We protect fuel depots and loading racks, where crews still aim fixed fire monitors by hand, too close to the heat. We want a motor-driven monitor with an air-foam barrel, aimed from a control cabinet, and the first ones must be on site before next season.

1. Deliver 20 L/s of water or foam solution with 0.6 to 0.8 MPa at the foot, and hold a 1.2 MPa test. Foam should carry 30 m in still air.
2. Turn through at least 300° sideways and from 10° below level to 65° above, under full flow, at 7° a second or faster. It may slow near the ends.
3. Return to a taught aim within 1°, and know its aim as soon as power comes back.
4. If power fails, keep its aim under flow. One person must then be able to re-aim it with a common hand tool.
5. Run from our cabinet, which stands apart: 24 V, two reversing motor outputs limited to 5 A each, and 12 V for sensors. Crossed leads must not drive the wrong axis.
6. Bolt to our supply flange: four 18.5 mm holes on a 160 mm circle. The barrel must unscrew at a G 2½ thread, so that our water barrels fit.
7. Stay within 1.1 m of its upright axis and 1.9 m of height at any aim, and weigh no more than 40 kg, for two people to lift.
8. Live outdoors from −25 to +40 °C, drained after use, and withstand foam concentrate.
9. Let our fitters change water seals and motors on site, without stripping the rest of the drive.
10. We need 60 a year at a middle price; reliability comes before the last saving. The maker is a small machining and welding shop with no budget for hard tooling and two fitters for assembly.

# The design

## What the water does to the machine

The nozzle sets every load. A 28 mm throat would take 0.53 MPa for 20 L/s. With about 0.09 MPa lost in the pipe, 0.6 MPa at the foot would then give only 19.7 L/s, so the throat is 29 mm. Through it, 20 L/s leaves at 0.020 / 0.000661 = 30.3 m/s, which takes 0.46 MPa. At 0.8 MPa the pipe leaves 0.67 MPa for the nozzle, and the reaction is 2 × 0.67 × 661 = 886 N. I design for 1,000 N; with no pipe loss at all it would be 1,057 N.

Pressure also tries to blow each swivel apart. On a 60 mm seal it gives 0.8 × 2,827 = 2.3 kN, and 3.4 kN at the test.

## Bringing the jet back onto both axes

The simplest layout is a riser, a side swivel and one elbow to the barrel. That puts the jet 87 + 212 + 87 = 386 mm beside the upright axis, and 886 N × 0.386 m = 342 N·m would have to be held by the azimuth drive. Instead, the pipe loops out to one side, crosses through the elevation swivel and returns by an S-shaped outlet. The jet's line then passes through the point where the two axes cross. An error of 5 mm costs only 4.4 N·m.

The jet also falls between the two elevation bearings, so the azimuth swivel is the hard case. The elevation axis stands 733 mm above the foot and 316 mm above the upper azimuth bearing. With bearings 90 mm apart, the upper one takes 1,000 × 406 / 90 = 4.5 kN, against a static rating near 12 kN for a 61813.

Both swivels are the same unit, but for small items such as stop pins. The bearings of the elevation one are lightly loaded, but the shop makes 120 alike instead of two sets of 60.

## Pipe, pedestal and their joints

Above the pedestal, the waterway is 66 × 3 stainless tube, with 50 mm bores through the swivels. The wide pipe leaves most of the pressure for the throw. At the azimuth spindle's weld, 261 N·m on a section modulus of 8.9 cm³ gives 29 MPa. The bender needs a straight between two bends, so each quarter turn is bent alone over a mandrel and butt-welded.

The pedestal is mild steel, welded to a stainless collar. Its 68 × 4 riser sees 715 N·m / 12.2 cm³ = 59 MPa. It also leaves about 240 mm below the azimuth drive for a hand tool.

The hardest-worked screws are the six M6 between pedestal and swivel. The jet and the test pressure together put 4 × 473 / (6 × 0.09) + 4,600 / 6 = 4.3 kN on the worst. A grade 8.8 screw clamps with about 9 kN.

## Holding aim without a brake

A spur or planetary gearbox is more efficient, but it runs back under load and would need a brake. Two worm stages should hold by themselves, because the main worm's lead is shallow. One stage alone can't do the job: 52 to 1 turns the monitor far too fast, with too little torque.

The stages are 40 and 52 to 1, or 2,080 in all. A 50 W motor at 3,000 rpm gives 3,000 × 6 / 2,080 = 8.65° a second. At an estimated 28% efficiency, its 0.16 N·m becomes 0.16 × 2,080 × 0.28 = 93 N·m. I rate the joint at 85, and at 150 peak on the 5 A limit.

Elevation needs the most. A 1.7 kg barrel with its centre 0.55 m out, 2 kg of water taken at the mouth and the outlet pipe come to about 32 N·m, before seal friction.

The wheels are bronze and throated, so the worms bear along lines. They are bought finished. The worms are 42CrMo4, hardened and polished after cutting. There is no slip clutch, so a hard blow on the barrel goes into the teeth. Whether they survive it must be worked out before release, or a clutch added.

For hand aiming, the motor worm ends in a 6 mm hexagon behind a rubber plug. Returning power would whirl the tool round, so both motors must first be cut off. Each monitor comes with a lockable four-pole switch in a weatherproof box, good for 10 A a pole at 24 V DC and already wired into both power leads. It goes on a post or wall just outside the 1.1 m circle, in the middle of the 20° that the jet never sweeps, and whoever aims by hand locks it off first. Like the cabinet, it stands apart and isn't drawn.

## Keeping water out of the gears

The spindle's nose turns in two O-rings in a bronze bush, ahead of the gears and bearings. Upstream of the barrel, water touches only steel, stainless, bronze and rubber. The bush is a slip fit, trapped by the inlet flange. With six screws out it draws off the spindle, and the gearing stays where it is.

Water thrust must not lift the wheel into its worm. The top cover's spigot therefore clamps both outer bearing rings. Six M4 at 1.5 N·m give about 11 kN, well above the 3.4 kN.

## Reading the angle after a power cut

Counting motor turns loses the aim if someone cranks the monitor while the power is off. I read the spindle itself: a toothed ring on it drives an equal 82-tooth gear, whose magnet is read by an absolute angle chip through a closed wall.

Fixed fits can't hold this mesh, because the backlash is only 0.16 mm. Motor, can and sensor therefore form one head, and the sensor stands 44 mm off the motor's axis. Turning the head by up to 1.9° each way closes or opens the teeth. The fitter pinches a 0.075 mm shim between them and tightens three M4 screws. The price is that this setting is repeated whenever a motor is changed.

## How sixty a year are made

The gear housing joins a drum to a worm box. It is sand-cast in A356 round a core, with 1° of draft, then milled and bored. A wooden pattern is affordable, and milling it from solid would waste most of a block. Round parts are turned, and the gear case and sensor cap are milled. The drive's cases and covers are 6061, to save weight. Motors, bearings, seals and both wheels are bought.

## Making foam

Two crossed 3 mm pins break the jet beyond its throat, so they don't meter the flow. Eight 14 mm holes feed air into a 95 mm tube. The barrel's nut takes the G 2½ thread with a flat gasket.

## Cables and assembly

Each axis has a power lead with four pins and a signal lead with seven, so the two kinds can't be swapped. Azimuth power uses pins 1 and 2, elevation 3 and 4. A link in each signal socket names its axis. The wiring sheet makes it a condition that the cabinet reads both links, and blocks both motor outputs unless each is right. The leads hang free, with slack on the floor for the sweep. They have no guide, and must be laid clear at installation. Loose slack can trip someone, so keeping it off the floor is a need still missed. It takes a carrier, and three things have to be worked out: how it stores the slack over the full 340°, how it clears the hand tool under the azimuth drive, and how tightly it may bend the leads in frost.

The welded pipework is finished first. Bearings, spacers and wheel slide onto each spindle from its nose, and the spindle drops into its housing. The worms are wound in, the gears greased, and the head goes on last. To change a motor, the head lifts 8 mm and comes away sideways.

## Check against the brief

- **Flow:** not shown yet. 20 L/s takes 0.46 + 0.09 = 0.55 MPa at the foot, before the nozzle's own loss and a rise of up to 1.1 m. That spares only 0.05 MPa on an estimated pipe loss, so the flow at 0.6 MPa must be measured, and the throat widened if it falls short.
- **1.2 MPa:** hoop stress in the pipe is 1.2 × 60 / 6 = 12 MPa; every unit is still to be tested.
- **30 m of foam:** to be tested.
- **Travel:** met, with 340° sideways and −15° to +75°.
- **Speed:** to be tested under full flow. The motor's rated speed gives 8.65° a second, with creep near the ends, but seal friction and the voltage lost in the leads aren't known.
- **Aim within 1°:** to be tested. Sensor backlash is 0.16 / 41 mm = 0.22° at the tightest place, and the main wheel's play is about as much again.
- **Aim after a power cut:** met by the absolute sensor, as its gear turns 1:1 and the 340° of travel stay within one turn.
- **Holding without power:** to be tested under flow. The main worm's 4.4° lead locks by itself only while friction stays above about 0.07.
- **Hand aiming:** met, but slow, at 5.8 turns a degree. On a 6 mm socket, even 85 N·m takes only 85 / (2,080 × 0.28) = 0.15 N·m.
- **Cabinet and crossed leads:** met for the power leads, by their pins. Crossed signal leads are caught only by the cabinet's check of the links, which is to be tested at start-up with those leads crossed: neither motor may turn. Both motors draw 2.9 A each at rated load.
- **Flange and thread:** met, by four 18.5 mm holes on a 160 mm circle and a G 2½ thread, 75.18 mm across.
- **Room:** met, at 0.97 m radius and 1.68 m height.
- **Mass:** met by estimate, at 29 to 33 kg; to be weighed.
- **Weather and foam concentrate:** to be tested. The sensor's gear room is open and drained, while its board is sealed off. With the barrel raised, the pipe drains to the foot, but for an open pool 5 mm deep past the elevation spindle.
- **Service:** met, with the sensor's mesh to be reset. New seals need the monitor lifted off its pedestal, or the elevation swivel and barrel taken off the loop.
- **Price:** not costed; quotes for castings, wheels and motors are needed before release.
- **On site before next season:** not shown; delivery times and the fitters' hours have to be planned.

## Open points

- **Holding up release:** the lead carrier, which the model that follows still lacks; whether the teeth survive a hard blow on the barrel; and the quotes for the price.
- **To ask the buyer, also before release:** can fuel vapour reach the monitor? Brushes and the motor switch spark, so all electrics on and beside it would then need explosion protection.

design.py (build123d, millimetres) builds the pieces and their assembly, and ends with product, the parts list, where each made piece names the folder of its shop programs. Its other words: bodies: what moves as one, the first standing still; joins: how the copies of a body hold; joints: a tree, each at 0 in the pose drawn; couples: gears, screws, belts and cables; cables: drawn only; order: each copy with the way it comes from, and how far; show: about six seconds of the product at work; stands: false if it is held, hung or bolted down; mounted: what a wall, door or bench holds; yearly: how many are made in a year; spec: the ratings, loads, sizes and flows of such a product; drives: what moves each axis; tools: tool points with their payload; tolerances: datums, sizes and fits that matter, by piece. Part 1 of 3:

FILE: design.py
"""Two-axis electric fire monitor, 20 L/s, with an air-foam barrel.

Two equal swivels carry the waterway. In each, a DC motor turns the hollow spindle through two
worm stages, and a geared sensor reads its angle. The pieces of a swivel are drawn at their height
above its inlet face, those of the barrel at their distance from the elevation axis.
"""
from math import acos, asin, atan, atan2, cos, degrees, hypot, pi, radians, sin, sqrt, tan

from build123d import *


# ---- Threads, and the holes for their screws
PITCH = {2.5: 0.45, 3: 0.5, 4: 0.7, 5: 0.8, 6: 1.0}
TAP_DRILL = {2.5: 2.05, 3: 2.5, 4: 3.3, 5: 4.2, 6: 5.0}
CLEAR = {2.5: 2.7, 3: 3.4, 4: 4.5, 5: 5.5, 6: 6.6}
SINK = {5: 11.2}  # for ISO 10642 heads
TAP_ROOM = 2.5  # pitches of drilled hole under a blind thread
LEAD_IN = 0.5  # chamfer on spigots, seats and shaft ends
TIGHT, SLIP, SEAT = 0.03, 0.05, 0.01  # on the diameter: press fit, spigot, bearing seat
DOWEL, DOWEL_DEPTH, SMALL_PIN = (4, 10), 6, (3, 8)  # pilots and pins locate the pieces from housing to sensor; its mesh is set at assembly

# ---- Pose and travel
ELEVATION = 33
ELEVATION_RANGE = (-15, 75)
AZIMUTH_RANGE = (-170, 170)
AZIMUTH_CLOCK, LIFT_CLOCK = 110, -4  # how each swivel is turned on its flange

PEDESTAL = 260
FOOT_D, FOOT_H, FOOT_BORE, FOOT_FACE_D, FOOT_FACE_H = 195, 18, 75, 133, 3
FOOT_PCD, FOOT_HOLE, FOOT_HOLES = 160, 18.5, 4
RISER_D, RISER_WALL, RISER_SOCKET = 68, 4, 3
COLLAR_H, COLLAR_GRIP, COLLAR_CBORE = 18, 9, 11

# ---- Waterway
PIPE_D, PIPE_WALL, BEND_R, STRAIGHT = 66, 3, 87, 50
PIPE_BORE = PIPE_D - 2 * PIPE_WALL
BORE = 50  # through the swivels
WELD_SPIGOT_D, WELD_SPIGOT_BORE, WELD_SPIGOT_H = PIPE_BORE - 0.2, 56, 2  # it centres the pipe on a turned end for welding
INLET_D, INLET_PCD, INLET_BOLTS, INLET_SOCKET, INLET_THREAD = 104, 90, 6, 9, 13
LOOP_FLANGE_H, LOOP_HUB_D, LOOP_HUB_H = 12, 76, 18

# ---- Bearings: bore, outside, width, and the outside of the inner ring
MAIN_BEARING = (65, 85, 10, 72)  # 61813
THRUST_BEARING = (15, 35, 15.9, 22)  # 3202
NOSE_BEARING = (10, 26, 8, 15.1)  # 6000
FOOT_BEARING = (8, 19, 6, 11.5)  # 698
NECK_BEARING, NECK_FLANGE = (10, 19, 5, 12.9), (21, 1)  # F6800, with a flange on its outer ring
SENSOR_BEARING = (6, 13, 5, 8.2)  # S686

# ---- Gear housing
HOUSING_D, HOUSING_H, HOUSING_BORE, FLOOR = 128, 63, 110, 16
WORM_X, WORM_Z = 65, 37  # the worm's axis runs along y
WORM_BOX, WORM_BOX_R, WORM_BOX_END = 42, 12, -34
WORM_NECK_D, WORM_NECK_Y, CASE_Y = 52, 57, 79
WORM_ROOM, NOSE_Y, THRUST_Y, NOSE_RELIEF = 31, -21, 58, 20
CASE_PCD, CASE_THREAD = 43, 11
LEDGE_Z, WELL_D = 22, 79  # the ledge round the locknut holds the stop pins close under the wheel
STOP_R, STOP_PIN, WHEEL_PIN_R, WHEEL_PIN, STOP_GAP = 47.5, (8, 28), 43.5, (8, 22), 0.5
WEEP_R, WEEP_D, WEEP_ANGLE, DRAIN_R, DRAIN_D = 53, 3, 330, 45, 16
WORM_PORT_Y = 21  # the nipple seats on the cast skin, so it stands past the worm's thread, over the plain shaft
SUMP_Y = 48  # the drain at the low end of the worm's room: open in the swivel that lies on its side, plugged in the upright one
CAST_R, DRAFT = 3, 1

# ---- Seal bush: a cartridge that draws out from the inlet side, with the spindle left in place
BUSH_D, BUSH_COLLAR_D, BUSH_COLLAR_H, PILOT_D, PILOT_H = 72, 78, 3, 70, 8
NOSE_D, NOSE_PLAY, CORD, GLAND_DEPTH, GLAND_W = 60, 0.2, 3, 2.5, 3.6
SEAL_Z, PILOT_SEAL_Z, BUSH_PIN_Z, BUSH_PIN_ANGLE = (4.5, 11), -4, 0.5, 274

# ---- Bearing housing and top cover
LIP_D, LIP_H, SPIGOT_H = 133, 6, 4
LIP_PCD, LIP_SCREWS, LIP_THREAD = 118.5, 12, 11.5  # M5, sunk flush; the jet's reaction and 12 bar put 1.4 kN on the worst of them
BODY_D, BODY_TOP, RING_STOP_D = 104, 165, 79
LOWER_Z, UPPER_Z = 62, 152  # the main bearings
COVER_H, COVER_PCD, COVER_SCREWS, COVER_THREAD = 6, 95, 6, 11
COVER_NECK_D, COVER_TOP, DUST_SEAL_Z = 82, 191, 184
# The cover's spigot clamps both outer rings, with its screws at 1.5 N m, so the water's thrust can't lift the throated wheel into its worm's flanks
COVER_GAP = 0.5  # under the cover's flange, filled with sealant
GREASE_Z, GREASE_ANGLE, VENT_Z, VENT_ANGLE = 80, 208, 87, 166  # the vent screw is taken out to let old grease escape
LIP_TOP, COVER_Z, COVER_SEAT = HOUSING_H + LIP_H, BODY_TOP + COVER_GAP, BODY_TOP + COVER_H

# ---- Spindle
SPINDLE_END, SPINDLE_NECK_D, SPINDLE_COLLAR_D = 212, 68, 74
NOSE_END, RELIEF_Z, RELIEF_D, WHEEL_SEAT_D, LAND_D = 18, (26.5, 29.5), 59.7, 63, 70
NUT_THREAD, NUT_PITCH, NUT_D, NUT_H, SPANNER_HOLE = 62, 1.5, 76, 9, (5, 3)
WAIST_D, WAIST_Z = 64.6, (76, 148)
KEY, KEY_DEPTH, KEY_Z, KEY_ANGLES = (10, 6, 28), 3.5, 44, (90, 270)  # DIN 6885, low form
SPACER_D, GREASE_GROOVE, GREASE_HOLES = 71, (82, 5), 4

# ---- Worm stages: module, teeth, centre distance
PRESSURE_ANGLE, BACKLASH = 20, 0.2
MAIN_STAGE, MOTOR_STAGE = (2, 52, WORM_X), (1.25, 40, 32)
WHEEL_D, WHEEL_W, WHEEL_HUB_D, WHEEL_HUB_TOP = 109.4, 16, 78, 58
WORM_LENGTH, WORM_SHAFT_D, WORM_END = 30, 19, 101
MOTOR_WHEEL_D, MOTOR_WHEEL_W, MOTOR_WHEEL_BORE, MOTOR_WHEEL_HUB, MOTOR_WHEEL_Y = 53.6, 10, 14, 26, (84, 102)
SMALL_KEY, SMALL_KEY_DEPTH = (5, 5, 16), 3  # DIN 6885
THRUST_SPACER_D, END_WASHER, END_THREAD = 21, (22, 4), 13
MOTOR_WORM_LENGTH, MOTOR_WORM_NECK, MOTOR_WORM_COLLAR, MOTOR_WORM_TOP = 20, 9.5, 59, 76
FOOT_Z, NECK_Z, TANG, TANG_DEPTH, MOTOR_WORM_CHAMFER = 14, 62, 3, 6, 1.5
CLIP, CLIP_GROOVE_W = (7, 14, 0.9), 0.95  # DIN 6799: groove, outside, thickness
CRANK_HEX, CRANK_D, CRANK_Z = 6, 7, 6  # a 6 mm socket on the motor worm's foot aims the monitor without power
WHEEL_Z, TOOTH = WORM_Z - WHEEL_W / 2, 360 / MAIN_STAGE[1]
WHEEL_TURNS = (5 * TOOTH, -13 * TOOTH)  # how each wheel stands in its housing
# The pins meet 1.3 degrees past the ends of the azimuth's travel, and 4.7 past those of the elevation's
STOP_ANGLES = (WHEEL_TURNS[0], 2 * (180 + WHEEL_TURNS[1] + ELEVATION - sum(ELEVATION_RANGE) / 2) - WHEEL_TURNS[0])

# ---- Gear case
CASE_R, CASE_W, CASE_FLOOR, CASE_ROOM, CASE_EDGE, CASE_HEEL = 33, 34, 6, 54.9, 2, 45
CASE_SPIGOT_BORE = 29
LID_D, LID_RIM, LID_H, LID_THREAD, LID_PITCH, LID_RELIEF = 60, 1.5, 7.5, 56, 1, (54.5, 1.5)  # the lid unscrews, to reach the drive's screws
LID_POCKET, LID_HOLE, LID_PCD = (26, 1.5), (4, 3), 40
CASE_SCREW_SQUARE, CASE_COVER_H, CASE_TAP = 24, 4, 8.5
CASE_PILOT_D, CASE_PORT_ANGLE, COVER_SPIGOT = 22, -45, (15, 9.5)  # the spigot leaves the foot bearing 0.5 to float in
CRANK_HOLE, CRANK_RECESS = 12, (15.5, 1)  # the way for the socket, and the flush plug that shuts it
MOTOR_X, MOTOR_Y = WORM_X - MOTOR_STAGE[2], CASE_Y + CASE_W / 2
CASE_BOTTOM, CASE_TOP = WORM_Z - CASE_R, WORM_Z + CASE_R

# ---- Case flange, and the head that three screws hold on it from outside: motor, plate, can and sensor
CASE_FLANGE_D, PLATE_Z, MOTOR_Z = 68, 77, 90
CASE_FLANGE_BORE, CASE_FLANGE_RECESS, CASE_FLANGE_SEAT, CASE_FLANGE_CBORE = 17, 3, 72.8, 8
HEAD_SCREW_R, HEAD_SCREW_ANGLES, HEAD_SEAT, HEAD_THREAD, HEAD_LIFT = 28, (60, 165, 270), 74.2, 8.5, 8
# The sensor stands off the motor's axis, so turning the head on its spigot sets the sensor's mesh. Each time the head goes on, it is turned in
# until the teeth pinch a 0.075 shim strip at the tightest place of the travel; its screws then clamp it, at 2.5 N m with thread locker, on unpainted faces
HEAD_SLOT, HEAD_DOWEL_HOLE = 1.5, 5  # the screws' travel in their slots; the plate's wide hole over the dowel ends the turn at 1.9 degrees each way
PLATE_BORE, PLATE_SPIGOT, PLATE_RIM_TOP, PLATE_DOWEL, PLATE_DOWEL_X = 15, 2.5, 82.5, (4, 16), 15
CAN_SEAL_Z, MOTOR_THREAD, CAN_THREAD = 87, 7.5, 7.5
MOTOR_D, MOTOR_TOP, MOTOR_FLANGE, MOTOR_PCD, MOTOR_PILOT, MOTOR_SHAFT = 68, 151, (88, 4), 79, (22, 3), 8
FILTER_D, FILTER_T, FILTER_Z, FILTER_PCD, FILTER_PLUG_X = 62, 1.6, 155, 50, 28
CAN_D, CAN_BAND_D, CAN_BORE, CAN_EDGE = 96, 98, 90, 3
CAN_Z, CAN_BAND_Z, CAN_CEILING, CAN_TOP = 73, 106, 173, 181
CAN_SCREW_Z, CAN_SCREWS = 80, 4
SKIRT_BORE, CAN_PIN_ANGLE, CAN_PIN_TIP = 94, 245, 97.6  # the skirt is wider than the O-ring, so its holes and slot pass it untouched
PLATE_D = SKIRT_BORE - SLIP
BLOCK_X, BLOCK_W, BLOCK_H, BLOCK_R = (14, 45), 30, 30, 2
BLOCK_SCREWS, BLOCK_THREAD, BLOCK_BORE, WIRE_X, WIRE_D = [(19.5, -9), (19.5, 9)], 9, (18, 20), 30, 8

# ---- O-rings of can and cap: greased, squeezed 17%, and entered by a cone of 20 degrees
CAN_SEAL, CAP_SEAL, SMALL_CORD, SMALL_GLAND_DEPTH, SMALL_GLAND_W = 89, 51, 2, 1.65, 2.7
CAN_SEAL_BORE, CAP_BORE, SEAL_LEAD = CAN_SEAL + 2 * SMALL_GLAND_DEPTH, CAP_SEAL + 2 * SMALL_GLAND_DEPTH, (1.7, 2.3)

# ---- Sockets and plugs: 2RM18 and 2RMD18, flange 27 square, coupling thread M18 x 1
SOCKET_FLANGE, SOCKET_T, SOCKET_SQUARE, SOCKET_THREAD, SOCKET_FRONT = 27, 2.5, 20, 18, 14
SOCKET_BACK, SOCKET_TAP, SOCKET_GASKET, SOCKET_SEAT = (16, 9), 6.5, 1, 0.8  # the gasket free and squeezed
PLUG_D, PLUG_START, PLUG_CLAMP, PLUG_END, CABLE_D = 24, 6, 47, 62, 7

# ---- Position sensor
SENSOR_MODULE, SENSOR_TEETH, SENSOR_BACKLASH, SENSOR_OFFSET = 1, 82, 0.08, 44
RING_Z, RING_TOP, RING_BORE = 193, 202, 71
RING_SEAT = RING_BORE + 3 * TIGHT  # H7/s7: the fit alone turns the ring, and still grips the stainless spindle in frost
BASE_FOOT_D, BASE_D, HOOD_Z, BASE_TOP, PIPE_ROOM = 60, 90, 189, 194, 87
BASE_SCREW_R, BASE_SCREW_ANGLES, BASE_DOWEL_R, BASE_DOWEL_ANGLES = 21, (-55, 0, 55), 14, (-62, 62)
HOOD_D, HOOD_BAND_D, HOOD_CONE_D, HOOD_TOP = 100, 88, 82, 218
HOOD_STEPS = (196, 202, 205, 208)  # skirt, slope, band, shoulder
HOOD_SCREW_Z, HOOD_SCREW_START, HOOD_SCREW_SEAT = 191.5, 12, (3.1, 2.8)  # the screws stand in holes of the base, which clock the hood
GEAR_ROOM, GEAR_Z, GEAR_W, HUB_ROOM, HOOD_DRAIN = 86, 195, 4, 38, (4, 194.5)
HOOD_CEILING, CHIP_ROOM = 222.2, (20, 2)  # the hood is shut above the gear; the board reads the magnets through this wall
HUB_D, HUB_TOP, SENSOR_COLLAR_D, SENSOR_SHAFT_Z = 36, 221.8, 8, (182, 205)
TIMING_R, TIMING_D = 36, 4  # a rod through base and gear holds the magnets at the middle of travel while the head goes on
ANGLE_MAGNET, LIMIT_MAGNET = (6, 2.5), (4, 3)
HALL_R, HALL_ANGLE = 14, 270  # the end-zone switch
LIMITS = ((180,), (-55, 55))  # its magnets, from the middle of each axis' travel; it trips 15 to 25 degrees before them
BOARD_D, BOARD_T, BOARD_Z, BOARD_PCD, BOARD_THREAD, BOARD_PLUG_X = 53, 1, 225, 46, 6, -9
CAP_D, CAP_FLANGE_D, CAP_FLANGE_H, CAP_TOP, CAP_WALL = 62, 75, 3, 249, 3
CAP_PCD, CAP_THREAD, CAP_PAD, CAP_PAD_R, CAP_SOCKET_Z = 69, 6, (33, 30), 7, 235
CAP_SEAL_Z, CAP_SOCKET_THREAD, PRY_NOTCH = 221.5, 10, (5, 1, 34)  # a notch's width, depth, and the radius at its centre
RATING_PLATE = (58, 0.5)
SENSOR_R, MOTOR_R = SENSOR_MODULE * SENSOR_TEETH, hypot(MOTOR_X, MOTOR_Y)
# The can is turned so far that the sensor on it stands at the gears' centre distance
CAN_CLOCK = degrees(atan2(MOTOR_Y, MOTOR_X) - acos((MOTOR_R ** 2 + SENSOR_OFFSET ** 2 - SENSOR_R ** 2) / (2 * MOTOR_R * SENSOR_OFFSET)))
SENSOR_X = MOTOR_X - SENSOR_OFFSET * cos(radians(CAN_CLOCK))
SENSOR_Y = MOTOR_Y - SENSOR_OFFSET * sin(radians(CAN_CLOCK))
SENSOR_ANGLE = degrees(atan2(SENSOR_Y, SENSOR_X))

# ---- Foam barrel; its coupling is G 2 1/2 to ISO 228
G_THREAD, G_PITCH = 75.18, 2.309
COUPLING_D, COUPLING_Z, COUPLING_TOP, COUPLING_SLOT, SLOT_ANGLE = 88, 288, 322, (4, 2.5), 150
GASKET_SEAT, GASKET, GASKET_SQUEEZE, G_RELIEF = 316, (74, 60, 3), 0.5, (76, 4)
G_ENTRY_D, G_START = 76.5, COUPLING_Z + 4  # a plain entry guides the nut onto its thread
NECK_D, NECK_BORE, NECK_CONE, HEAD_TOP = 58, 48, 385, 413
TUBE_D, TUBE_WALL, TUBE_Z, MOUTH = 95, 2, 393, 966
TUBE_SCREW_Z, TUBE_SCREWS, TUBE_THREAD = 404, 6, 8
AIR_Z, AIR_D, AIR_HOLES, BARREL_CLOCK = 442, 14, 8, 5
MOUTH_RING_D, MOUTH_RING_H, MOUTH_LIP = 101, 14, 3
JET_D, JET_NOSE_D, JET_Z, JET_SEAT, JET_THROAT, JET_END = 29, 42, 372, 392, 418, 440
JET_MOUTH_D, JET_MOUTH_Z = 34, 422  # the throat meters the flow and ends here; the pins stand in the free jet beyond it
BREAKER, BREAKER_Z = (3, 40), (429, 435)  # crossed pins that break the jet into spray

# ---- Worked out from the bends
AXIS_Z = PEDESTAL + SPINDLE_END + 3 * BEND_R
LOOP_X = 2 * BEND_R + STRAIGHT
LOOP_NECK = 2 * (LOOP_X - BEND_R) - SPINDLE_END
NIPPLE_Z, NIPPLE_END = 3 * BEND_R, GASKET_SEAT - GASKET[2] + GASKET_SQUEEZE
ON_FLOOR, HANGING = (Align.CENTER, Align.CENTER, Align.MIN), (Align.CENTER, Align.CENTER, Align.MAX)


# ======================================================================== Sketches and patterns
def steps(start, *lengths):
    """Half section of a round body from z = start: (d, to z) for a cylinder, (d, d, to z) for a cone."""
    corners, z = [(0, start)], start
    for *diameters, end in lengths:
        corners += [(diameters[0] / 2, z), (diameters[-1] / 2, end)]
        z = end
    with BuildSketch(Plane.XZ) as section:
        Polygon(*dict.fromkeys([*corners, (0, z)]), align=None)
    return section.sketch


def groove(d1, d2, z, width):
    """Section of a groove between two diameters, centred on z."""
    with BuildSketch(Plane.XZ) as section:
        with Locations(((d1 + d2) / 4, z)):
            Rectangle(abs(d2 - d1) / 2, width)
    return section.sketch


def rims(piece, *wanted):
    """The round edges (d, z) of a piece."""
    circles = piece.edges().filter_by(GeomType.CIRCLE)
    return [e for e in circles for d, z in wanted if abs(2 * e.radius - d) < 0.2 and (e.arc_center - (0, 0, z)).length < 0.01]


def polar(r, angle):
    return r * cos(radians(angle)), r * sin(radians(angle))


def circle_of(pcd, count, start=0, centre=(0, 0)):
    """Centres on a pitch circle."""
    return [tuple(c + v for c, v in zip(centre, polar(pcd / 2, start + 360 * k / count))) for k in range(count)]


def square_of(side, centre=(0, 0)):
    return [(centre[0] + x * side / 2, centre[1] + y * side / 2) for x, y in ((1, 1), (-1, 1), (-1, -1), (1, -1))]


def level(z):
    return Pos(0, 0, z)


def down(z, centres):
    """Places for holes or screws that go down from the level z."""
    return [Pos(x, y, z) for x, y in centres]


def up(z, centres):
    """Places for holes or screws that go up from the level z."""
    return [Pos(x, y, z) * Rot(180, 0, 0) for x, y in centres]


def radial(d, z, count, start=0):
    """Places for holes or screws that go in from the diameter d."""
    return [Rot(0, 0, start + 360 * k / count) * Pos(d / 2, 0, z) * Rot(0, 90, 0) for k in range(count)]


def tapped(size, depth):
    """Blind tapped holes at the current locations."""
    Cylinder(size / 2, depth, align=HANGING, mode=Mode.SUBTRACT)
    Cylinder(TAP_DRILL[size] / 2, depth + TAP_ROOM * PITCH[size], align=HANGING, mode=Mode.SUBTRACT)


def pin_seat(d=DOWEL[0] - TIGHT, depth=DOWEL_DEPTH):
    """A blind reamed hole at the current locations."""
    Cylinder(d / 2, depth + 1, align=HANGING, mode=Mode.SUBTRACT)
    Cylinder(d / 2 - 0.1, depth + 1.5, align=HANGING, mode=Mode.SUBTRACT)


def drilled(d, depth):
    """A blind hole with the drill's point, at the current locations."""
    Cylinder(d / 2, depth, align=HANGING, mode=Mode.SUBTRACT)
    with Locations(level(-depth)):
        Cone(0, d / 2, 0.3 * d, align=HANGING, mode=Mode.SUBTRACT)


def worm_data(stage):
    """Lead angle, lead, and the pitch diameters of worm and wheel, for a one-start worm."""
    module, teeth, centres = stage
    angle = asin(module / (2 * centres - module * teeth))
    wheel_d = module * teeth / cos(angle)
    return degrees(angle), pi * module / cos(angle), 2 * centres - wheel_d, wheel_d


def flare(r, pitch_r, pressure):
    """The angle by which an involute flank opens between the pitch circle and the radius r."""
    involute = lambda a: tan(a) - a
    return involute(acos(min(pitch_r * cos(pressure) / r, 1))) - involute(pressure)


def sensor_teeth():
    """Involute teeth, a little longer than the blank leaves them; a gap faces +x."""
    pitch_r = SENSOR_R / 2
    half_gap = lambda r: degrees(pi / SENSOR_TEETH / 2 + SENSOR_BACKLASH / pitch_r / 2 + flare(r, pitch_r, radians(PRESSURE_ANGLE)))
    radii = [pitch_r + SENSOR_MODULE * k for k in (-1.25, -0.6, 0, 0.6, 1.15)]
    flanks = [Edge.make_spline([Vector(polar(r, 360 * k / SENSOR_TEETH + side * half_gap(r))) for r in radii[::side]]) for k in range(SENSOR_TEETH) for side in (-1, 1)]
    lands = [Edge.make_line(a @ 1, b @ 0) for a, b in zip(flanks, flanks[1:] + flanks[:1])]
    return Face(Wire([edge for pair in zip(flanks, lands) for edge in pair]))


def gap_section(stage, offset):
    """A tooth gap of a worm wheel at an offset from its middle: the involutes that roll with the worm's thread in that plane."""
    (module, _, centres), (helix, lead, worm_d, wheel_d) = stage, worm_data(stage)
    wrap, root = asin(2 * offset / worm_d), centres - sqrt((worm_d / 2 + 1.25 * module) ** 2 - offset ** 2)
    radii, flanks = [root + (wheel_d / 2 + 1.6 * module - root) * k / 4 for k in range(5)], []
    for side in (-1, 1):
        slope = tan(radians(PRESSURE_ANGLE)) * cos(wrap) + side * tan(radians(helix)) * sin(wrap)
        at_pitch = lead * (wrap / 2 / pi + side / 4) + side * (BACKLASH - slope * worm_d * (1 - cos(wrap))) / 2
        flanks.append(Edge.make_spline([Vector(polar(r, degrees(2 * at_pitch / wheel_d + side * flare(r, wheel_d / 2, atan(slope))))) for r in radii[::side]]))
    return Face(Wire([edge for a, b in zip(flanks, flanks[::-1]) for edge in (a, Edge.make_line(a @ 1, b @ 0))]))


def throated(blank, stage, middle, width):
    """A right-handed worm wheel from its blank: rim and teeth are hollowed round the worm; a gap faces +x."""
    module, teeth, centres = stage
    with BuildPart() as gap:
        loft([level(middle + offset) * gap_section(stage, offset) for offset in ((width + 0.2) * k / 4 for k in range(-2, 3))])
    with BuildPart() as wheel:
        add(blank)
        with Locations(level(middle)):
            Torus(centres, worm_data(stage)[2] / 2 - module, rotation=(0, 0, 180 / teeth), mode=Mode.SUBTRACT)
        with PolarLocations(0, teeth):
            add(gap.part, mode=Mode.SUBTRACT)
    return wheel.part


def worm_root(stage):
    """Root diameter of a worm, and the width of its groove there."""
    _, lead, worm_d, _ = worm_data(stage)
    return worm_d - 2.5 * stage[0], lead / 2 - 2.5 * stage[0] * tan(radians(PRESSURE_ANGLE))


def worm_turns(stage, middle, length):
    """The right-handed groove of a worm, turn by turn; it faces +x at z = middle."""
    lead, (root_d, root_w), depth = worm_data(stage)[1], worm_root(stage), 2.5 * stage[0]
    top_w = root_w + 2 * depth * tan(radians(PRESSURE_ANGLE))
    with BuildPart() as turn:
        with BuildSketch(Plane.XZ):
            Polygon((root_d / 2, -root_w / 2), (root_d / 2 + depth, -top_w / 2), (root_d / 2 + depth, top_w / 2), (root_d / 2, root_w / 2), align=None)
        sweep(path=Edge.make_helix(lead, lead, root_d / 2), is_frenet=True)
    count = int((length + top_w) / 2 / lead) + 1
    return [Pos(0, 0, middle + k * lead) * turn.part for k in range(-count, count)]


# ---- Hole patterns, shared by the pieces that are screwed together
WORM_PLANE = Plane(origin=(WORM_X, 0, WORM_Z), x_dir=(1, 0, 0), z_dir=(0, 1, 0))
FOOT_BOLTS = circle_of(FOOT_PCD, FOOT_HOLES, 45)
INLET_HOLES = circle_of(INLET_PCD, INLET_BOLTS, -LIFT_CLOCK)
LIP_HOLES = circle_of(LIP_PCD, LIP_SCREWS)
COVER_HOLES = circle_of(COVER_PCD, COVER_SCREWS)
STOP_HOLES = [polar(STOP_R, a) for a in STOP_ANGLES]
BUSH_PIN_HOLE = polar(BUSH_COLLAR_D / 2, BUSH_PIN_ANGLE)
GREASE_HOLE, VENT_HOLE = radial(BODY_D, GREASE_Z, 1, GREASE_ANGLE), radial(BODY_D, VENT_Z, 1, VENT_ANGLE)
SPACER_HOLES = radial(GREASE_GROOVE[0], GREASE_Z, GREASE_HOLES) + radial(GREASE_GROOVE[0], VENT_Z, GREASE_HOLES, 45)
WORM_PORT, SUMP_PORT = [Pos(WORM_X + WORM_BOX / 2, y, WORM_Z) * Rot(0, 90, 0) for y in (WORM_PORT_Y, SUMP_Y)]
CASE_PORT = WORM_PLANE.location * radial(2 * CASE_R, MOTOR_Y, 1, CASE_PORT_ANGLE)[0]
CASE_HOLES = circle_of(CASE_PCD, 4, 45)
CASE_DOWEL = polar(CASE_PCD / 2, 90)
LID_HOLES = circle_of(LID_PCD, 2, 90)
CORNER_HOLES = square_of(CASE_SCREW_SQUARE)
HEAD_SCREW_HOLES = [polar(HEAD_SCREW_R, a) for a in HEAD_SCREW_ANGLES]
HEAD_SLOTS = [Pos(at) * Rot(0, 0, a + 90) for at, a in zip(HEAD_SCREW_HOLES, HEAD_SCREW_ANGLES)]
MOTOR_HOLES = circle_of(MOTOR_PCD, 4, CAN_CLOCK + 45)
CAN_PIN_HOLE = radial(PLATE_D, CAN_SCREW_Z, 1, CAN_CLOCK + CAN_PIN_ANGLE)[0]
FILTER_HOLES = circle_of(FILTER_PCD, 4, 45)
BASE_HOLES = [polar(BASE_SCREW_R, a) for a in BASE_SCREW_ANGLES]
CAN_HOLES = BLOCK_SCREWS + [(x - SENSOR_OFFSET, y) for x, y in BASE_HOLES]
BASE_DOWELS = [polar(BASE_DOWEL_R, a) for a in BASE_DOWEL_ANGLES]
CAN_DOWELS = [(x - SENSOR_OFFSET, y) for x, y in BASE_DOWELS]
HOOD_HOLES = radial(HOOD_D, HOOD_SCREW_Z, 3, HOOD_SCREW_START)
HOOD_SEATS = radial(BASE_D - 0.1, HOOD_SCREW_Z, 3, HOOD_SCREW_START + SENSOR_ANGLE - CAN_CLOCK)
HOOD_DRAIN_HOLE = radial(HOOD_D, HOOD_DRAIN[1], 1, -LIFT_CLOCK - SENSOR_ANGLE)  # lowest when the hood lies on its side
BASE_TIMING_HOLE, GEAR_TIMING_HOLE = (-TIMING_R, 0), polar(TIMING_R, 180 + CAN_CLOCK - SENSOR_ANGLE)
BOARD_HOLES = circle_of(BOARD_PCD, 3, 60)
CAP_HOLES = circle_of(CAP_PCD, 4, 45)
SOCKET_HOLES = square_of(SOCKET_SQUARE)
LIMIT_HOLES = [[polar(HALL_R, HALL_ANGLE + angle) for angle in angles] for angles in LIMITS]
BASE_NOTCH = polar(SENSOR_R, SENSOR_ANGLE + 180 - CAN_CLOCK)
BLOCK_FACE = Pos(BLOCK_X[1], 0, CAN_TOP + BLOCK_H / 2) * Rot(0, 90, 0)
CAP_FACE = Pos(CAP_PAD[0], 0, CAP_SOCKET_Z) * Rot(0, 90, 0)


# ======================================================================== Pedestal and waterway
def make_foot_flange():
    with BuildPart() as flange:
        revolve(steps(0, (FOOT_FACE_D, FOOT_FACE_H), (FOOT_D, FOOT_H)))
        revolve(steps(0, (FOOT_BORE, PIPE_BORE, FOOT_H - RISER_SOCKET - 2), (PIPE_BORE, FOOT_H - RISER_SOCKET), (RISER_D + 0.4, FOOT_H)), mode=Mode.SUBTRACT)
        chamfer(rims(flange, (FOOT_D, FOOT_FACE_H), (FOOT_D, FOOT_H), (RISER_D + 0.4, FOOT_H)), 1)
        with Locations(FOOT_BOLTS):
            Hole(FOOT_HOLE / 2)
    return flange.part


RISER_LENGTH = PEDESTAL - COLLAR_H - FOOT_H + 2 * RISER_SOCKET


def make_riser():
    with BuildPart() as riser:
        Cylinder(RISER_D / 2, RISER_LENGTH, align=ON_FLOOR)
        Hole(RISER_D / 2 - RISER_WALL)
    return riser.part


def make_collar():
    with BuildPart() as collar:
        revolve(steps(-COLLAR_H, (INLET_D, 0)))
        revolve(steps(-COLLAR_H, (RISER_D + 0.4, RISER_SOCKET - COLLAR_H), (PIPE_BORE, BORE, -INLET_SOCKET - 1), (BORE, -INLET_SOCKET), (PILOT_D, 0)), mode=Mode.SUBTRACT)
        chamfer(rims(collar, (INLET_D, 0), (INLET_D, -COLLAR_H), (RISER_D + 0.4, -COLLAR_H)), LEAD_IN)
        chamfer(rims(collar, (PILOT_D, 0)), 1)
        with Locations(up(-COLLAR_H, INLET_HOLES)):
            CounterBoreHole(CLEAR[6] / 2, COLLAR_CBORE / 2, COLLAR_H - COLLAR_GRIP)
    return collar.part


# The bender needs a straight between two bends, so each bend is a piece of its own, butt-welded and dressed
def make_elbow():
    with BuildPart() as pipe:
        with BuildSketch():
            Circle(PIPE_D / 2)
            Circle(PIPE_BORE / 2, mode=Mode.SUBTRACT)
        revolve(axis=Axis((BEND_R, 0, 0), (0, 1, 0)), revolution_arc=90)
    return pipe.part


def make_long_elbow():
    with BuildPart() as pipe:
        add(make_elbow())
        extrude(pipe.faces().filter_by(Axis.X)[0], STRAIGHT, dir=(1, 0, 0))
    return pipe.part


def make_loop_flange():
    with BuildPart() as flange:
        start = -LOOP_NECK - WELD_SPIGOT_H
        revolve(steps(start, (WELD_SPIGOT_D, -LOOP_NECK), (PIPE_D, -LOOP_HUB_H), (LOOP_HUB_D, -LOOP_FLANGE_H), (INLET_D, 0)))
        revolve(steps(start, (WELD_SPIGOT_BORE, -2 * LOOP_HUB_H), (WELD_SPIGOT_BORE, BORE, -LOOP_FLANGE_H), (BORE, -INLET_SOCKET), (PILOT_D, 0)), mode=Mode.SUBTRACT)
        fillet(rims(flange, (LOOP_HUB_D, -LOOP_HUB_H), (INLET_D, -LOOP_FLANGE_H)), 2)
        fillet(rims(flange, (PIPE_D, -LOOP_HUB_H)), 2)
        chamfer(rims(flange, (PILOT_D, 0), (PIPE_D, -LOOP_NECK), (INLET_D, 0)), 1)
        chamfer(rims(flange, (WELD_SPIGOT_D, start)), LEAD_IN)
        with Locations(INLET_HOLES):
            Hole(CLEAR[6] / 2)
    return flange.part


def make_outlet_nipple():
    with BuildPart() as nipple:
        start = NIPPLE_Z - WELD_SPIGOT_H
        revolve(steps(start, (WELD_SPIGOT_D, NIPPLE_Z), (PIPE_D, NIPPLE_Z + 6), (SPINDLE_NECK_D, COUPLING_Z + 1), (G_THREAD, NIPPLE_END)))
        revolve(steps(start, (WELD_SPIGOT_BORE, NIPPLE_Z + 2), (WELD_SPIGOT_BORE, PIPE_BORE, NIPPLE_Z + 10), (PIPE_BORE, NIPPLE_END)), mode=Mode.SUBTRACT)
        chamfer(rims(nipple, (WELD_SPIGOT_D, start)), LEAD_IN)
        chamfer(rims(nipple, (G_THREAD, NIPPLE_END), (G_THREAD, COUPLING_Z + 1)), 1.5)
        chamfer(rims(nipple, (PIPE_D, NIPPLE_Z)), 1)
    return nipple.part


# ======================================================================== Swivel
def housing_half(height):
    """One half of the casting, from the parting plane up: the drum, and the box for the worm blended into it."""
    with BuildPart() as box:
        with BuildSketch():
            with Locations((WORM_X, WORM_BOX_END)):
                Rectangle(WORM_BOX, CASE_Y - WORM_BOX_END, align=(Align.CENTER, Align.MIN))
        extrude(amount=WORM_BOX / 2, taper=DRAFT)
        fillet(box.edges().group_by(Axis.Z)[-1].filter_by(Axis.Y), WORM_BOX_R)
        fillet(box.faces().sort_by(Axis.Y)[0].edges().filter_by(lambda e: e.center().Z > 0.1), CAST_R)
    with BuildPart() as half:
        Cone(HOUSING_D / 2, HOUSING_D / 2 - height * tan(radians(DRAFT)), height, rotation=(0, 0, 180), align=ON_FLOOR)
        add(box.part)
        fillet(half.edges(Select.NEW).filter_by(lambda e: e.center().Z > 0.1), CAST_R)
    return half.part


def housing_casting():
    """The outside of the gear housing; it parts at the worm's axis. The round neck carries the gear case."""
    with BuildPart() as casting:
        add(level(WORM_Z) * housing_half(HOUSING_H - WORM_Z))
        add(level(WORM_Z) * housing_half(WORM_Z).mirror(Plane.XY))
        fillet(casting.edges().group_by(Axis.Z)[0], CAST_R)
        with Locations(WORM_PLANE):
            add(Solid.revolve(steps(WORM_NECK_Y - 6, (WORM_BOX - 2, WORM_NECK_D, WORM_NECK_Y), (WORM_NECK_D, CASE_Y)).face(), 360, Axis.Z))
    return casting.part


WORM_BORES = [(THRUST_BEARING[1], THRUST_Y), (WORM_ROOM, NOSE_Y + 1), (NOSE_BEARING[1] - SEAT, NOSE_Y - NOSE_BEARING[2]), (NOSE_RELIEF, NOSE_Y - NOSE_BEARING[2] - 1)]


def make_gear_housing():
    with BuildPart() as housing:
        add(housing_casting())
        revolve(steps(0, (BUSH_COLLAR_D + 0.4, BUSH_COLLAR_H), (BUSH_D, FLOOR), (WELL_D, LEDGE_Z), (HOUSING_BORE, HOUSING_H)), mode=Mode.SUBTRACT)
        chamfer(rims(housing, (HOUSING_BORE, HOUSING_H)), LEAD_IN)
        with Locations(WORM_PLANE.offset(CASE_Y)):
            for d, y in WORM_BORES:
                Hole(d / 2, CASE_Y - y)
            CounterSinkHole(THRUST_BEARING[1] / 2, THRUST_BEARING[1] / 2 + LEAD_IN, 1, 90)
            with Locations(CASE_HOLES):
                tapped(4, CASE_THREAD)
            with Locations(CASE_DOWEL):
                pin_seat()
        with Locations(down(HOUSING_H, LIP_HOLES)):
            tapped(5, LIP_THREAD)
        with Locations(up(0, INLET_HOLES)):
            tapped(6, INLET_THREAD)
        with Locations(up(0, [BUSH_PIN_HOLE])):
            pin_seat(SMALL_PIN[0] - TIGHT, SMALL_PIN[1])
        with Locations(WORM_PORT, SUMP_PORT):
            Hole(3, WORM_BOX / 4)
        with Locations(down(LEDGE_Z, [polar(DRAIN_R, WEEP_ANGLE)])):
            Hole(DRAIN_D / 2, LEDGE_Z - FLOOR)
        for centres, d in ((STOP_HOLES, STOP_PIN[0] - TIGHT), ([polar(WEEP_R, WEEP_ANGLE)], WEEP_D)):
            with Locations(centres):
                Hole(d / 2, LEDGE_Z)
    return housing.part


def make_seal_bush():
    with BuildPart() as bush:
        revolve(steps(-PILOT_H, (PILOT_D - SLIP, 0), (BUSH_COLLAR_D, BUSH_COLLAR_H), (BUSH_D - SLIP, FLOOR)))
        revolve(steps(-PILOT_H, (BORE, -1), (NOSE_D, FLOOR)), mode=Mode.SUBTRACT)
        chamfer(rims(bush, (PILOT_D, -PILOT_H), (BUSH_D, FLOOR), (NOSE_D, FLOOR)), LEAD_IN)
        for z in SEAL_Z:
            revolve(groove(NOSE_D - 1, NOSE_D + 2 * GLAND_DEPTH, z, GLAND_W), mode=Mode.SUBTRACT)
        revolve(groove(PILOT_D - 2 * GLAND_DEPTH, PILOT_D + 1, PILOT_SEAL_Z, GLAND_W), mode=Mode.SUBTRACT)
        with Locations(BUSH_PIN_HOLE):
            Hole(CLEAR[3] / 2, FLOOR)
    return bush.part


def make_bearing_housing():
    with BuildPart() as housing:
        bottom = HOUSING_H - SPIGOT_H
        revolve(steps(bottom, (HOUSING_BORE - SLIP, HOUSING_H), (LIP_D, LIP_TOP), (BODY_D, BODY_TOP)))
        revolve(steps(bottom, (RING_STOP_D, LOWER_Z), (MAIN_BEARING[1], BODY_TOP)), mode=Mode.SUBTRACT)
        fillet(rims(housing, (LIP_D, LIP_TOP), (BODY_D, LIP_TOP)), 1.5)
        chamfer(rims(housing, (HOUSING_BORE, bottom), (LIP_D, HOUSING_H), (BODY_D, BODY_TOP), (MAIN_BEARING[1], BODY_TOP)), LEAD_IN)
        with Locations(down(LIP_TOP, LIP_HOLES)):
            CounterSinkHole(CLEAR[5] / 2, SINK[5] / 2, LIP_H, 90)
        with Locations(down(BODY_TOP, COVER_HOLES)):
            tapped(4, COVER_THREAD)
        with Locations(GREASE_HOLE):
            Hole(3, BODY_D / 4)
        with Locations(VENT_HOLE):
            Hole(2, BODY_D / 4)
    return housing.part


def make_top_cover():
    with BuildPart() as cover:
        bottom = UPPER_Z + MAIN_BEARING[2]
        revolve(steps(bottom, (MAIN_BEARING[1] - SLIP, COVER_Z), (BODY_D, COVER_SEAT), (COVER_NECK_D, COVER_TOP)))
        revolve(steps(bottom, (RING_STOP_D, BODY_TOP), (LAND_D + 0.4, COVER_TOP)), mode=Mode.SUBTRACT)
        chamfer(rims(cover, (MAIN_BEARING[1], bottom), (BODY_D, COVER_Z), (BODY_D, COVER_SEAT), (COVER_NECK_D, COVER_TOP), (LAND_D + 0.4, COVER_TOP)), LEAD_IN)
        revolve(groove(LAND_D, LAND_D + 2 * GLAND_DEPTH, DUST_SEAL_Z, GLAND_W), mode=Mode.SUBTRACT)
        with Locations(down(COVER_SEAT, COVER_HOLES)):
            Hole(CLEAR[4] / 2, COVER_H)
    return cover.part


KEY_PLACES = [Rot(0, 0, angle) * Pos(WHEEL_SEAT_D / 2 - KEY_DEPTH, 0, KEY_Z) for angle in KEY_ANGLES]


def make_spindle():
    with BuildPart() as spindle:
        nose, seat, ring_seat, width = NOSE_D - NOSE_PLAY, MAIN_BEARING[0] + SEAT, RING_SEAT, MAIN_BEARING[2]
        end = SPINDLE_END + WELD_SPIGOT_H
        revolve(steps(0, (nose, NOSE_END), (nose, NUT_THREAD, NOSE_END + 1), (NUT_THREAD, RELIEF_Z[1]), (WHEEL_SEAT_D - SLIP, WHEEL_HUB_TOP + 1),
                      (seat, WAIST_Z[0]), (seat, WAIST_D, WAIST_Z[0] + 2), (WAIST_D, WAIST_Z[1] - 2), (WAIST_D, seat, WAIST_Z[1]),
                      (seat, UPPER_Z + width), (LAND_D, RING_Z - 1), (LAND_D, ring_seat, RING_Z),
                      (ring_seat, RING_TOP), (SPINDLE_COLLAR_D, RING_TOP + 2), (SPINDLE_NECK_D, SPINDLE_END - 2), (SPINDLE_NECK_D, PIPE_D - 1, SPINDLE_END),
                      (WELD_SPIGOT_D, end)))
        revolve(steps(0, (BORE, RING_Z), (BORE, WELD_SPIGOT_BORE, end)), mode=Mode.SUBTRACT)
        chamfer(rims(spindle, (NOSE_D - NOSE_PLAY, 0), (LAND_D, UPPER_Z + width)), 1)
        chamfer(rims(spindle, (seat, WHEEL_HUB_TOP + 1), (BORE, 0), (WELD_SPIGOT_D, end)), LEAD_IN)
        revolve(groove(RELIEF_D, WHEEL_SEAT_D, sum(RELIEF_Z) / 2, RELIEF_Z[1] - RELIEF_Z[0]), mode=Mode.SUBTRACT)
        with Locations(KEY_PLACES):
            add(make_key(*KEY), mode=Mode.SUBTRACT)
    return spindle.part


def sleeve(bore, outside, start, end):
    with BuildPart() as ring:
        revolve(steps(start, (outside, end)))
        revolve(steps(start, (bore, end)), mode=Mode.SUBTRACT)
        chamfer(rims(ring, (bore, start), (bore, end)), 0.3)
    return ring.part


def make_bearing_spacer():
    return sleeve(MAIN_BEARING[0] + 0.15, SPACER_D, LOWER_Z + MAIN_BEARING[2], UPPER_Z)


def make_outer_spacer():
    """Lies between the outer rings; one groove and its holes lead the grease in, the other leads to the vent."""
    with BuildPart() as spacer:
        add(sleeve(RING_STOP_D, MAIN_BEARING[1] - 0.15, LOWER_Z + MAIN_BEARING[2], UPPER_Z))
        for z in (GREASE_Z, VENT_Z):
            revolve(groove(GREASE_GROOVE[0], BODY_D, z, GREASE_GROOVE[1]), mode=Mode.SUBTRACT)
        with Locations(SPACER_HOLES):
            Hole(WEEP_D / 2, LIP_H)
    return spacer.part


def make_wheel_spacer():
    return sleeve(MAIN_BEARING[0] + 0.15, SPACER_D, WHEEL_HUB_TOP, LOWER_Z)


KEYWAY_TOP = WHEEL_SEAT_D / 2 - KEY_DEPTH + KEY[1] + 0.2


# Both wheels are a gear maker's throated bronze wheels, ordered with finished bores, so the worms bear on them along lines:
def make_worm_wheel():
    with BuildPart() as blank:
        revolve(steps(WHEEL_Z, (WHEEL_D, WHEEL_Z + WHEEL_W), (WHEEL_HUB_D, WHEEL_HUB_TOP)))
        Hole(WHEEL_SEAT_D / 2, WHEEL_HUB_TOP)
        chamfer(rims(blank, (WHEEL_SEAT_D, WHEEL_Z), (WHEEL_SEAT_D, WHEEL_HUB_TOP), (WHEEL_HUB_D, WHEEL_HUB_TOP)), LEAD_IN)
        with Locations([Rot(0, 0, angle) for angle in KEY_ANGLES]):
            Box(KEYWAY_TOP, KEY[0], WHEEL_HUB_TOP, align=(Align.MIN, Align.CENTER, Align.MIN), mode=Mode.SUBTRACT)
        with Locations((-WHEEL_PIN_R, 0)):
            Hole((WHEEL_PIN[0] - TIGHT) / 2, WHEEL_HUB_TOP)
    return throated(blank.part, MAIN_STAGE, WORM_Z, WHEEL_W)


NUT_SCREW, SPANNER_HOLES = radial(NUT_D, WHEEL_Z - NUT_H / 2, 1, 45), radial(NUT_D, WHEEL_Z - NUT_H / 2, 4)


def make_locknut():
    with BuildPart() as nut:
        revolve(steps(WHEEL_Z - NUT_H, (NUT_D, WHEEL_Z)))
        Hole(NUT_THREAD / 2, WHEEL_Z)
        chamfer(rims(nut, (NUT_D, WHEEL_Z - NUT_H), (NUT_D, WHEEL_Z)), LEAD_IN)
        with Locations(SPANNER_HOLES):
            drilled(*SPANNER_HOLE)
        with Locations(NUT_SCREW):
            Hole(2, NUT_D / 4)
    return nut.part

# ======================================================================== Drive
THRUST_END, NOSE_FLOAT = THRUST_Y + THRUST_BEARING[2], 0.5
SMALL_KEY_Y = WORM_END - SMALL_KEY[2]


def worm_blank():
    with BuildPart() as blank:
        tip, start = worm_data(MAIN_STAGE)[2] + 2 * MAIN_STAGE[0], NOSE_Y - NOSE_BEARING[2]
        seat, wheel_seat = THRUST_BEARING[0] + SEAT, MOTOR_WHEEL_BORE - 0.03
        revolve(steps(start, (NOSE_BEARING[0] - SEAT, NOSE_Y + NOSE_FLOAT), (14, -WORM_LENGTH / 2), (tip, WORM_LENGTH / 2), (WORM_SHAFT_D, THRUST_Y),
                      (seat, THRUST_END + 2), (seat, wheel_seat, THRUST_END + 3), (wheel_seat, WORM_END)))
        chamfer(rims(blank, (NOSE_BEARING[0], start), (MOTOR_WHEEL_BORE, WORM_END)), 0.4)
        chamfer(rims(blank, (tip, -WORM_LENGTH / 2), (tip, WORM_LENGTH / 2)), 2)
    return blank.part


def make_worm():
    with BuildPart() as worm:
        add(worm_blank())
        for turn in worm_turns(MAIN_STAGE, 0, WORM_LENGTH):
            add(turn, mode=Mode.SUBTRACT)
        with BuildSketch(Plane.YZ.offset(MOTOR_WHEEL_BORE / 2 - SMALL_KEY_DEPTH)):
            with Locations((0, WORM_END)):
                SlotOverall(2 * SMALL_KEY[2], SMALL_KEY[0], rotation=90)
        extrude(amount=SMALL_KEY[1], mode=Mode.SUBTRACT)
        with Locations((0, 0, WORM_END)):
            tapped(5, END_THREAD)
    return worm.part


def make_thrust_spacer():
    return sleeve(THRUST_BEARING[0] + 0.15, THRUST_SPACER_D, THRUST_END, MOTOR_WHEEL_Y[0])


SMALL_KEYWAY_TOP = MOTOR_WHEEL_BORE / 2 - SMALL_KEY_DEPTH + SMALL_KEY[1] + 0.3


def make_motor_wheel():
    with BuildPart() as blank:
        start, end = MOTOR_WHEEL_Y
        revolve(steps(start, (MOTOR_WHEEL_HUB, MOTOR_Y - MOTOR_WHEEL_W / 2), (MOTOR_WHEEL_D, MOTOR_Y + MOTOR_WHEEL_W / 2), (MOTOR_WHEEL_HUB, end)))
        Hole(MOTOR_WHEEL_BORE / 2, end)
        chamfer(rims(blank, (MOTOR_WHEEL_BORE, start), (MOTOR_WHEEL_HUB, start), (MOTOR_WHEEL_BORE, end), (MOTOR_WHEEL_HUB, end)), LEAD_IN)
        Box(SMALL_KEYWAY_TOP, SMALL_KEY[0], end, align=(Align.MIN, Align.CENTER, Align.MIN), mode=Mode.SUBTRACT)
    return throated(blank.part, MOTOR_STAGE, MOTOR_Y, MOTOR_WHEEL_W)


def make_end_washer():
    with BuildPart() as washer:
        top = MOTOR_WHEEL_Y[1] + END_WASHER[1]
        revolve(steps(MOTOR_WHEEL_Y[1], (END_WASHER[0], top)))
        chamfer(rims(washer, (END_WASHER[0], top)), LEAD_IN)
        with Locations((0, 0, top)):
            CounterSinkHole(CLEAR[5] / 2, SINK[5] / 2, END_WASHER[1], 90)
    return washer.part


NECK_TOP = NECK_Z + NECK_BEARING[2]
# These small bearings have no play to spare for a press fit: one is bonded on its seat, the other has a j5 seat
FOOT_SEAT, NECK_SEAT = FOOT_BEARING[0] - 2 * SEAT, NECK_BEARING[0] + 0.004


def motor_worm_blank():
    """The neck bearing, between collar and clip, takes the thrust both ways; the foot bearing floats in its bore."""
    with BuildPart() as blank:
        tip, half = worm_data(MOTOR_STAGE)[2] + 2 * MOTOR_STAGE[0], MOTOR_WORM_LENGTH / 2
        revolve(steps(CRANK_Z, (CRANK_D, FOOT_Z), (CRANK_D, FOOT_SEAT, FOOT_Z + LEAD_IN), (FOOT_SEAT, FOOT_Z + FOOT_BEARING[2]), (MOTOR_WORM_NECK, WORM_Z - half),
                      (tip, WORM_Z + half), (MOTOR_WORM_NECK, MOTOR_WORM_COLLAR), (12, NECK_Z), (NECK_SEAT, MOTOR_WORM_TOP)))
        chamfer(rims(blank, (CRANK_D, CRANK_Z), (NECK_BEARING[0], MOTOR_WORM_TOP)), 0.4)
        chamfer(rims(blank, (tip, WORM_Z - half), (tip, WORM_Z + half)), MOTOR_WORM_CHAMFER)
        revolve(groove(CLIP[0], CLIP[1], NECK_TOP + CLIP_GROOVE_W / 2, CLIP_GROOVE_W), mode=Mode.SUBTRACT)
    return blank.part


def crank_hexagon():
    with BuildSketch() as hexagon:
        RegularPolygon((CRANK_HEX - SLIP) / 2, 6, major_radius=False)
    return hexagon.sketch


def make_motor_worm():
    with BuildPart() as worm:
        add(motor_worm_blank())
        for turn in worm_turns(MOTOR_STAGE, WORM_Z, MOTOR_WORM_LENGTH):
            add(turn, mode=Mode.SUBTRACT)
        with Locations((0, 0, MOTOR_WORM_TOP)):
            Box(TANG, 2 * NECK_BEARING[0], TANG_DEPTH, align=HANGING, mode=Mode.SUBTRACT)
        with BuildSketch(Plane.XY.offset(CRANK_Z)):
            Circle(CRANK_D)
            add(crank_hexagon(), mode=Mode.SUBTRACT)
        extrude(amount=FOOT_Z - CRANK_Z, mode=Mode.SUBTRACT)
    return worm.part


CASE_BACK, CASE_SPIGOT = CASE_Y + CASE_W, CASE_Y - THRUST_END
MOTOR_CORNERS = square_of(CASE_SCREW_SQUARE, (MOTOR_X, MOTOR_Y))
MOTOR_WORM_BORE, CASE_PILOT_DEPTH = FOOT_BEARING[1] + 2 * SEAT, CASE_TOP - NECK_TOP + NECK_FLANGE[1]


def case_outline():
    """Round at the wheel, square at the motor worm; the flat underside runs on into a heel."""
    with BuildSketch(WORM_PLANE.offset(CASE_Y)) as outline:
        Circle(CASE_R)
        Rectangle(MOTOR_STAGE[2] + CASE_W / 2, 2 * CASE_R, align=(Align.MAX, Align.CENTER))
        Polygon((0, 0), polar(CASE_R, CASE_HEEL), (CASE_R * tan(radians(45 - CASE_HEEL / 2)), CASE_R), (0, CASE_R), align=None)
    return outline.sketch


def make_gear_case():
    with BuildPart() as case:
        extrude(case_outline(), CASE_W)
        chamfer(case.edges().filter_by(Axis.Z).group_by(Axis.X)[0], CASE_EDGE)
        with Locations(WORM_PLANE.offset(CASE_Y)):
            Cylinder((THRUST_BEARING[1] - SLIP) / 2, CASE_SPIGOT, align=HANGING)
        with Locations(WORM_PLANE.offset(CASE_BACK)):
            CounterBoreHole(CASE_ROOM / 2, LID_D / 2, LID_RIM, CASE_W - CASE_FLOOR)
            Hole(LID_THREAD / 2, LID_H + 2 * LID_PITCH)
            Hole(CASE_SPIGOT_BORE / 2, 2 * CASE_W)
            with Locations(CASE_HOLES):
                Hole(CLEAR[4] / 2, CASE_W)
            with Locations(CASE_DOWEL):
                Hole((DOWEL[0] + SLIP) / 2, CASE_W)
        with Locations((MOTOR_X, MOTOR_Y, CASE_TOP)):
            CounterBoreHole(MOTOR_WORM_BORE / 2, CASE_PILOT_D / 2, CASE_PILOT_DEPTH, CASE_TOP)
            CounterSinkHole(MOTOR_WORM_BORE / 2, CASE_PILOT_D / 2 + LEAD_IN, CASE_PILOT_DEPTH, 90)
        with Locations(CASE_PORT):
            Hole(3, CASE_R / 4)
        with Locations(down(CASE_TOP, MOTOR_CORNERS)):
            tapped(4, CASE_TAP)
        with Locations((MOTOR_X + PLATE_DOWEL_X, MOTOR_Y, CASE_TOP)):
            pin_seat()
        with Locations(up(CASE_BOTTOM, MOTOR_CORNERS)):
            tapped(3, CASE_TAP)
    return case.part


def make_case_lid():
    with BuildPart() as lid:
        start, shoulder = CASE_BACK - LID_H, CASE_BACK - LID_RIM
        revolve(steps(start, (LID_THREAD, shoulder - LID_RELIEF[1]), (LID_RELIEF[0], shoulder), (LID_D - 0.2, CASE_BACK)))
        chamfer(rims(lid, (LID_THREAD, start)), LEAD_IN)
        with Locations(level(start)):
            Cylinder(LID_POCKET[0] / 2, LID_POCKET[1], align=ON_FLOOR, mode=Mode.SUBTRACT)
        with Locations(down(CASE_BACK, LID_HOLES)):
            Hole(LID_HOLE[0] / 2, LID_HOLE[1])
    return lid.part


def make_case_cover():
    with BuildPart() as cover:
        with BuildSketch(Plane.XY.offset(CASE_BOTTOM)):
            RectangleRounded(CASE_W, CASE_W, CAST_R)
        extrude(amount=-CASE_COVER_H)
        revolve(groove(COVER_SPIGOT[0], FOOT_BEARING[1] - SLIP, CASE_BOTTOM + COVER_SPIGOT[1] / 2, COVER_SPIGOT[1]))
        with Locations(up(CASE_BOTTOM - CASE_COVER_H, [(0, 0)])):
            CounterBoreHole(CRANK_HOLE / 2, CRANK_RECESS[0] / 2, CRANK_RECESS[1], CASE_COVER_H)
        with Locations(CORNER_HOLES):
            Hole(CLEAR[3] / 2)
    return cover.part


def make_case_flange():
    """Stays on the gear case; its pilot holds the neck bearing down by the flange. The head's screws lie sunk in slots."""
    with BuildPart() as flange:
        bottom = NECK_TOP + SLIP
        revolve(steps(bottom, (CASE_PILOT_D - SLIP, CASE_TOP), (CASE_FLANGE_D, PLATE_Z)))
        revolve(steps(bottom, (CASE_FLANGE_BORE, PLATE_Z - CASE_FLANGE_RECESS), (CASE_PILOT_D, PLATE_Z)), mode=Mode.SUBTRACT)
        chamfer(rims(flange, (CASE_PILOT_D, bottom), (CASE_FLANGE_D, CASE_TOP), (CASE_PILOT_D, PLATE_Z)), 0.3)
        with Locations(down(PLATE_Z, CORNER_HOLES)):
            CounterBoreHole(CLEAR[4] / 2, CASE_FLANGE_CBORE / 2, PLATE_Z - CASE_FLANGE_SEAT, PLATE_Z - CASE_TOP)
        for width, top in ((CASE_FLANGE_CBORE, HEAD_SEAT), (CLEAR[4], PLATE_Z)):
            with BuildSketch(Plane.XY.offset(CASE_TOP)):
                with Locations(HEAD_SLOTS):
                    SlotCenterToCenter(HEAD_SLOT, width)
            extrude(amount=top - CASE_TOP, mode=Mode.SUBTRACT)
        with Locations((PLATE_DOWEL_X, 0, PLATE_Z)):
            Hole((DOWEL[0] + SLIP) / 2, PLATE_Z - CASE_TOP)
    return flange.part


PLATE_DOWEL_DEPTH = CASE_TOP - DOWEL_DEPTH + PLATE_DOWEL[1] - PLATE_Z
CAN_PIN_DEPTH = SMALL_PIN[1] - (CAN_PIN_TIP - PLATE_D) / 2
CAN_SLOT_TOP = CAN_SCREW_Z + 2


def make_motor_plate():
    with BuildPart() as plate:
        bottom, land = PLATE_Z - PLATE_SPIGOT, CAN_SEAL_BORE - 0.1
        revolve(steps(bottom, (CASE_PILOT_D - SLIP, PLATE_Z), (PLATE_D, PLATE_RIM_TOP), (land, MOTOR_Z)))
        revolve(steps(bottom, (PLATE_BORE, MOTOR_Z - MOTOR_PILOT[1]), (MOTOR_PILOT[0], MOTOR_Z)), mode=Mode.SUBTRACT)
        chamfer(rims(plate, (CASE_PILOT_D, bottom), (PLATE_D, PLATE_RIM_TOP), (land, MOTOR_Z), (MOTOR_PILOT[0], MOTOR_Z)), 0.3)
        with Locations(down(MOTOR_Z, MOTOR_HOLES)):
            tapped(4, MOTOR_THREAD)
        with Locations(up(PLATE_Z, HEAD_SCREW_HOLES)):
            tapped(4, HEAD_THREAD)
        with Locations(up(PLATE_Z, [(PLATE_DOWEL_X, 0)])):
            Hole(HEAD_DOWEL_HOLE / 2, PLATE_DOWEL_DEPTH + 1)
        revolve(groove(CAN_SEAL, PLATE_D, CAN_SEAL_Z, SMALL_GLAND_W), mode=Mode.SUBTRACT)
        with Locations(radial(PLATE_D, CAN_SCREW_Z, CAN_SCREWS, CAN_CLOCK)):
            tapped(3, CAN_THREAD)
        with Locations(CAN_PIN_HOLE):
            drilled(SMALL_PIN[0] - TIGHT, CAN_PIN_DEPTH + 1)
    return plate.part
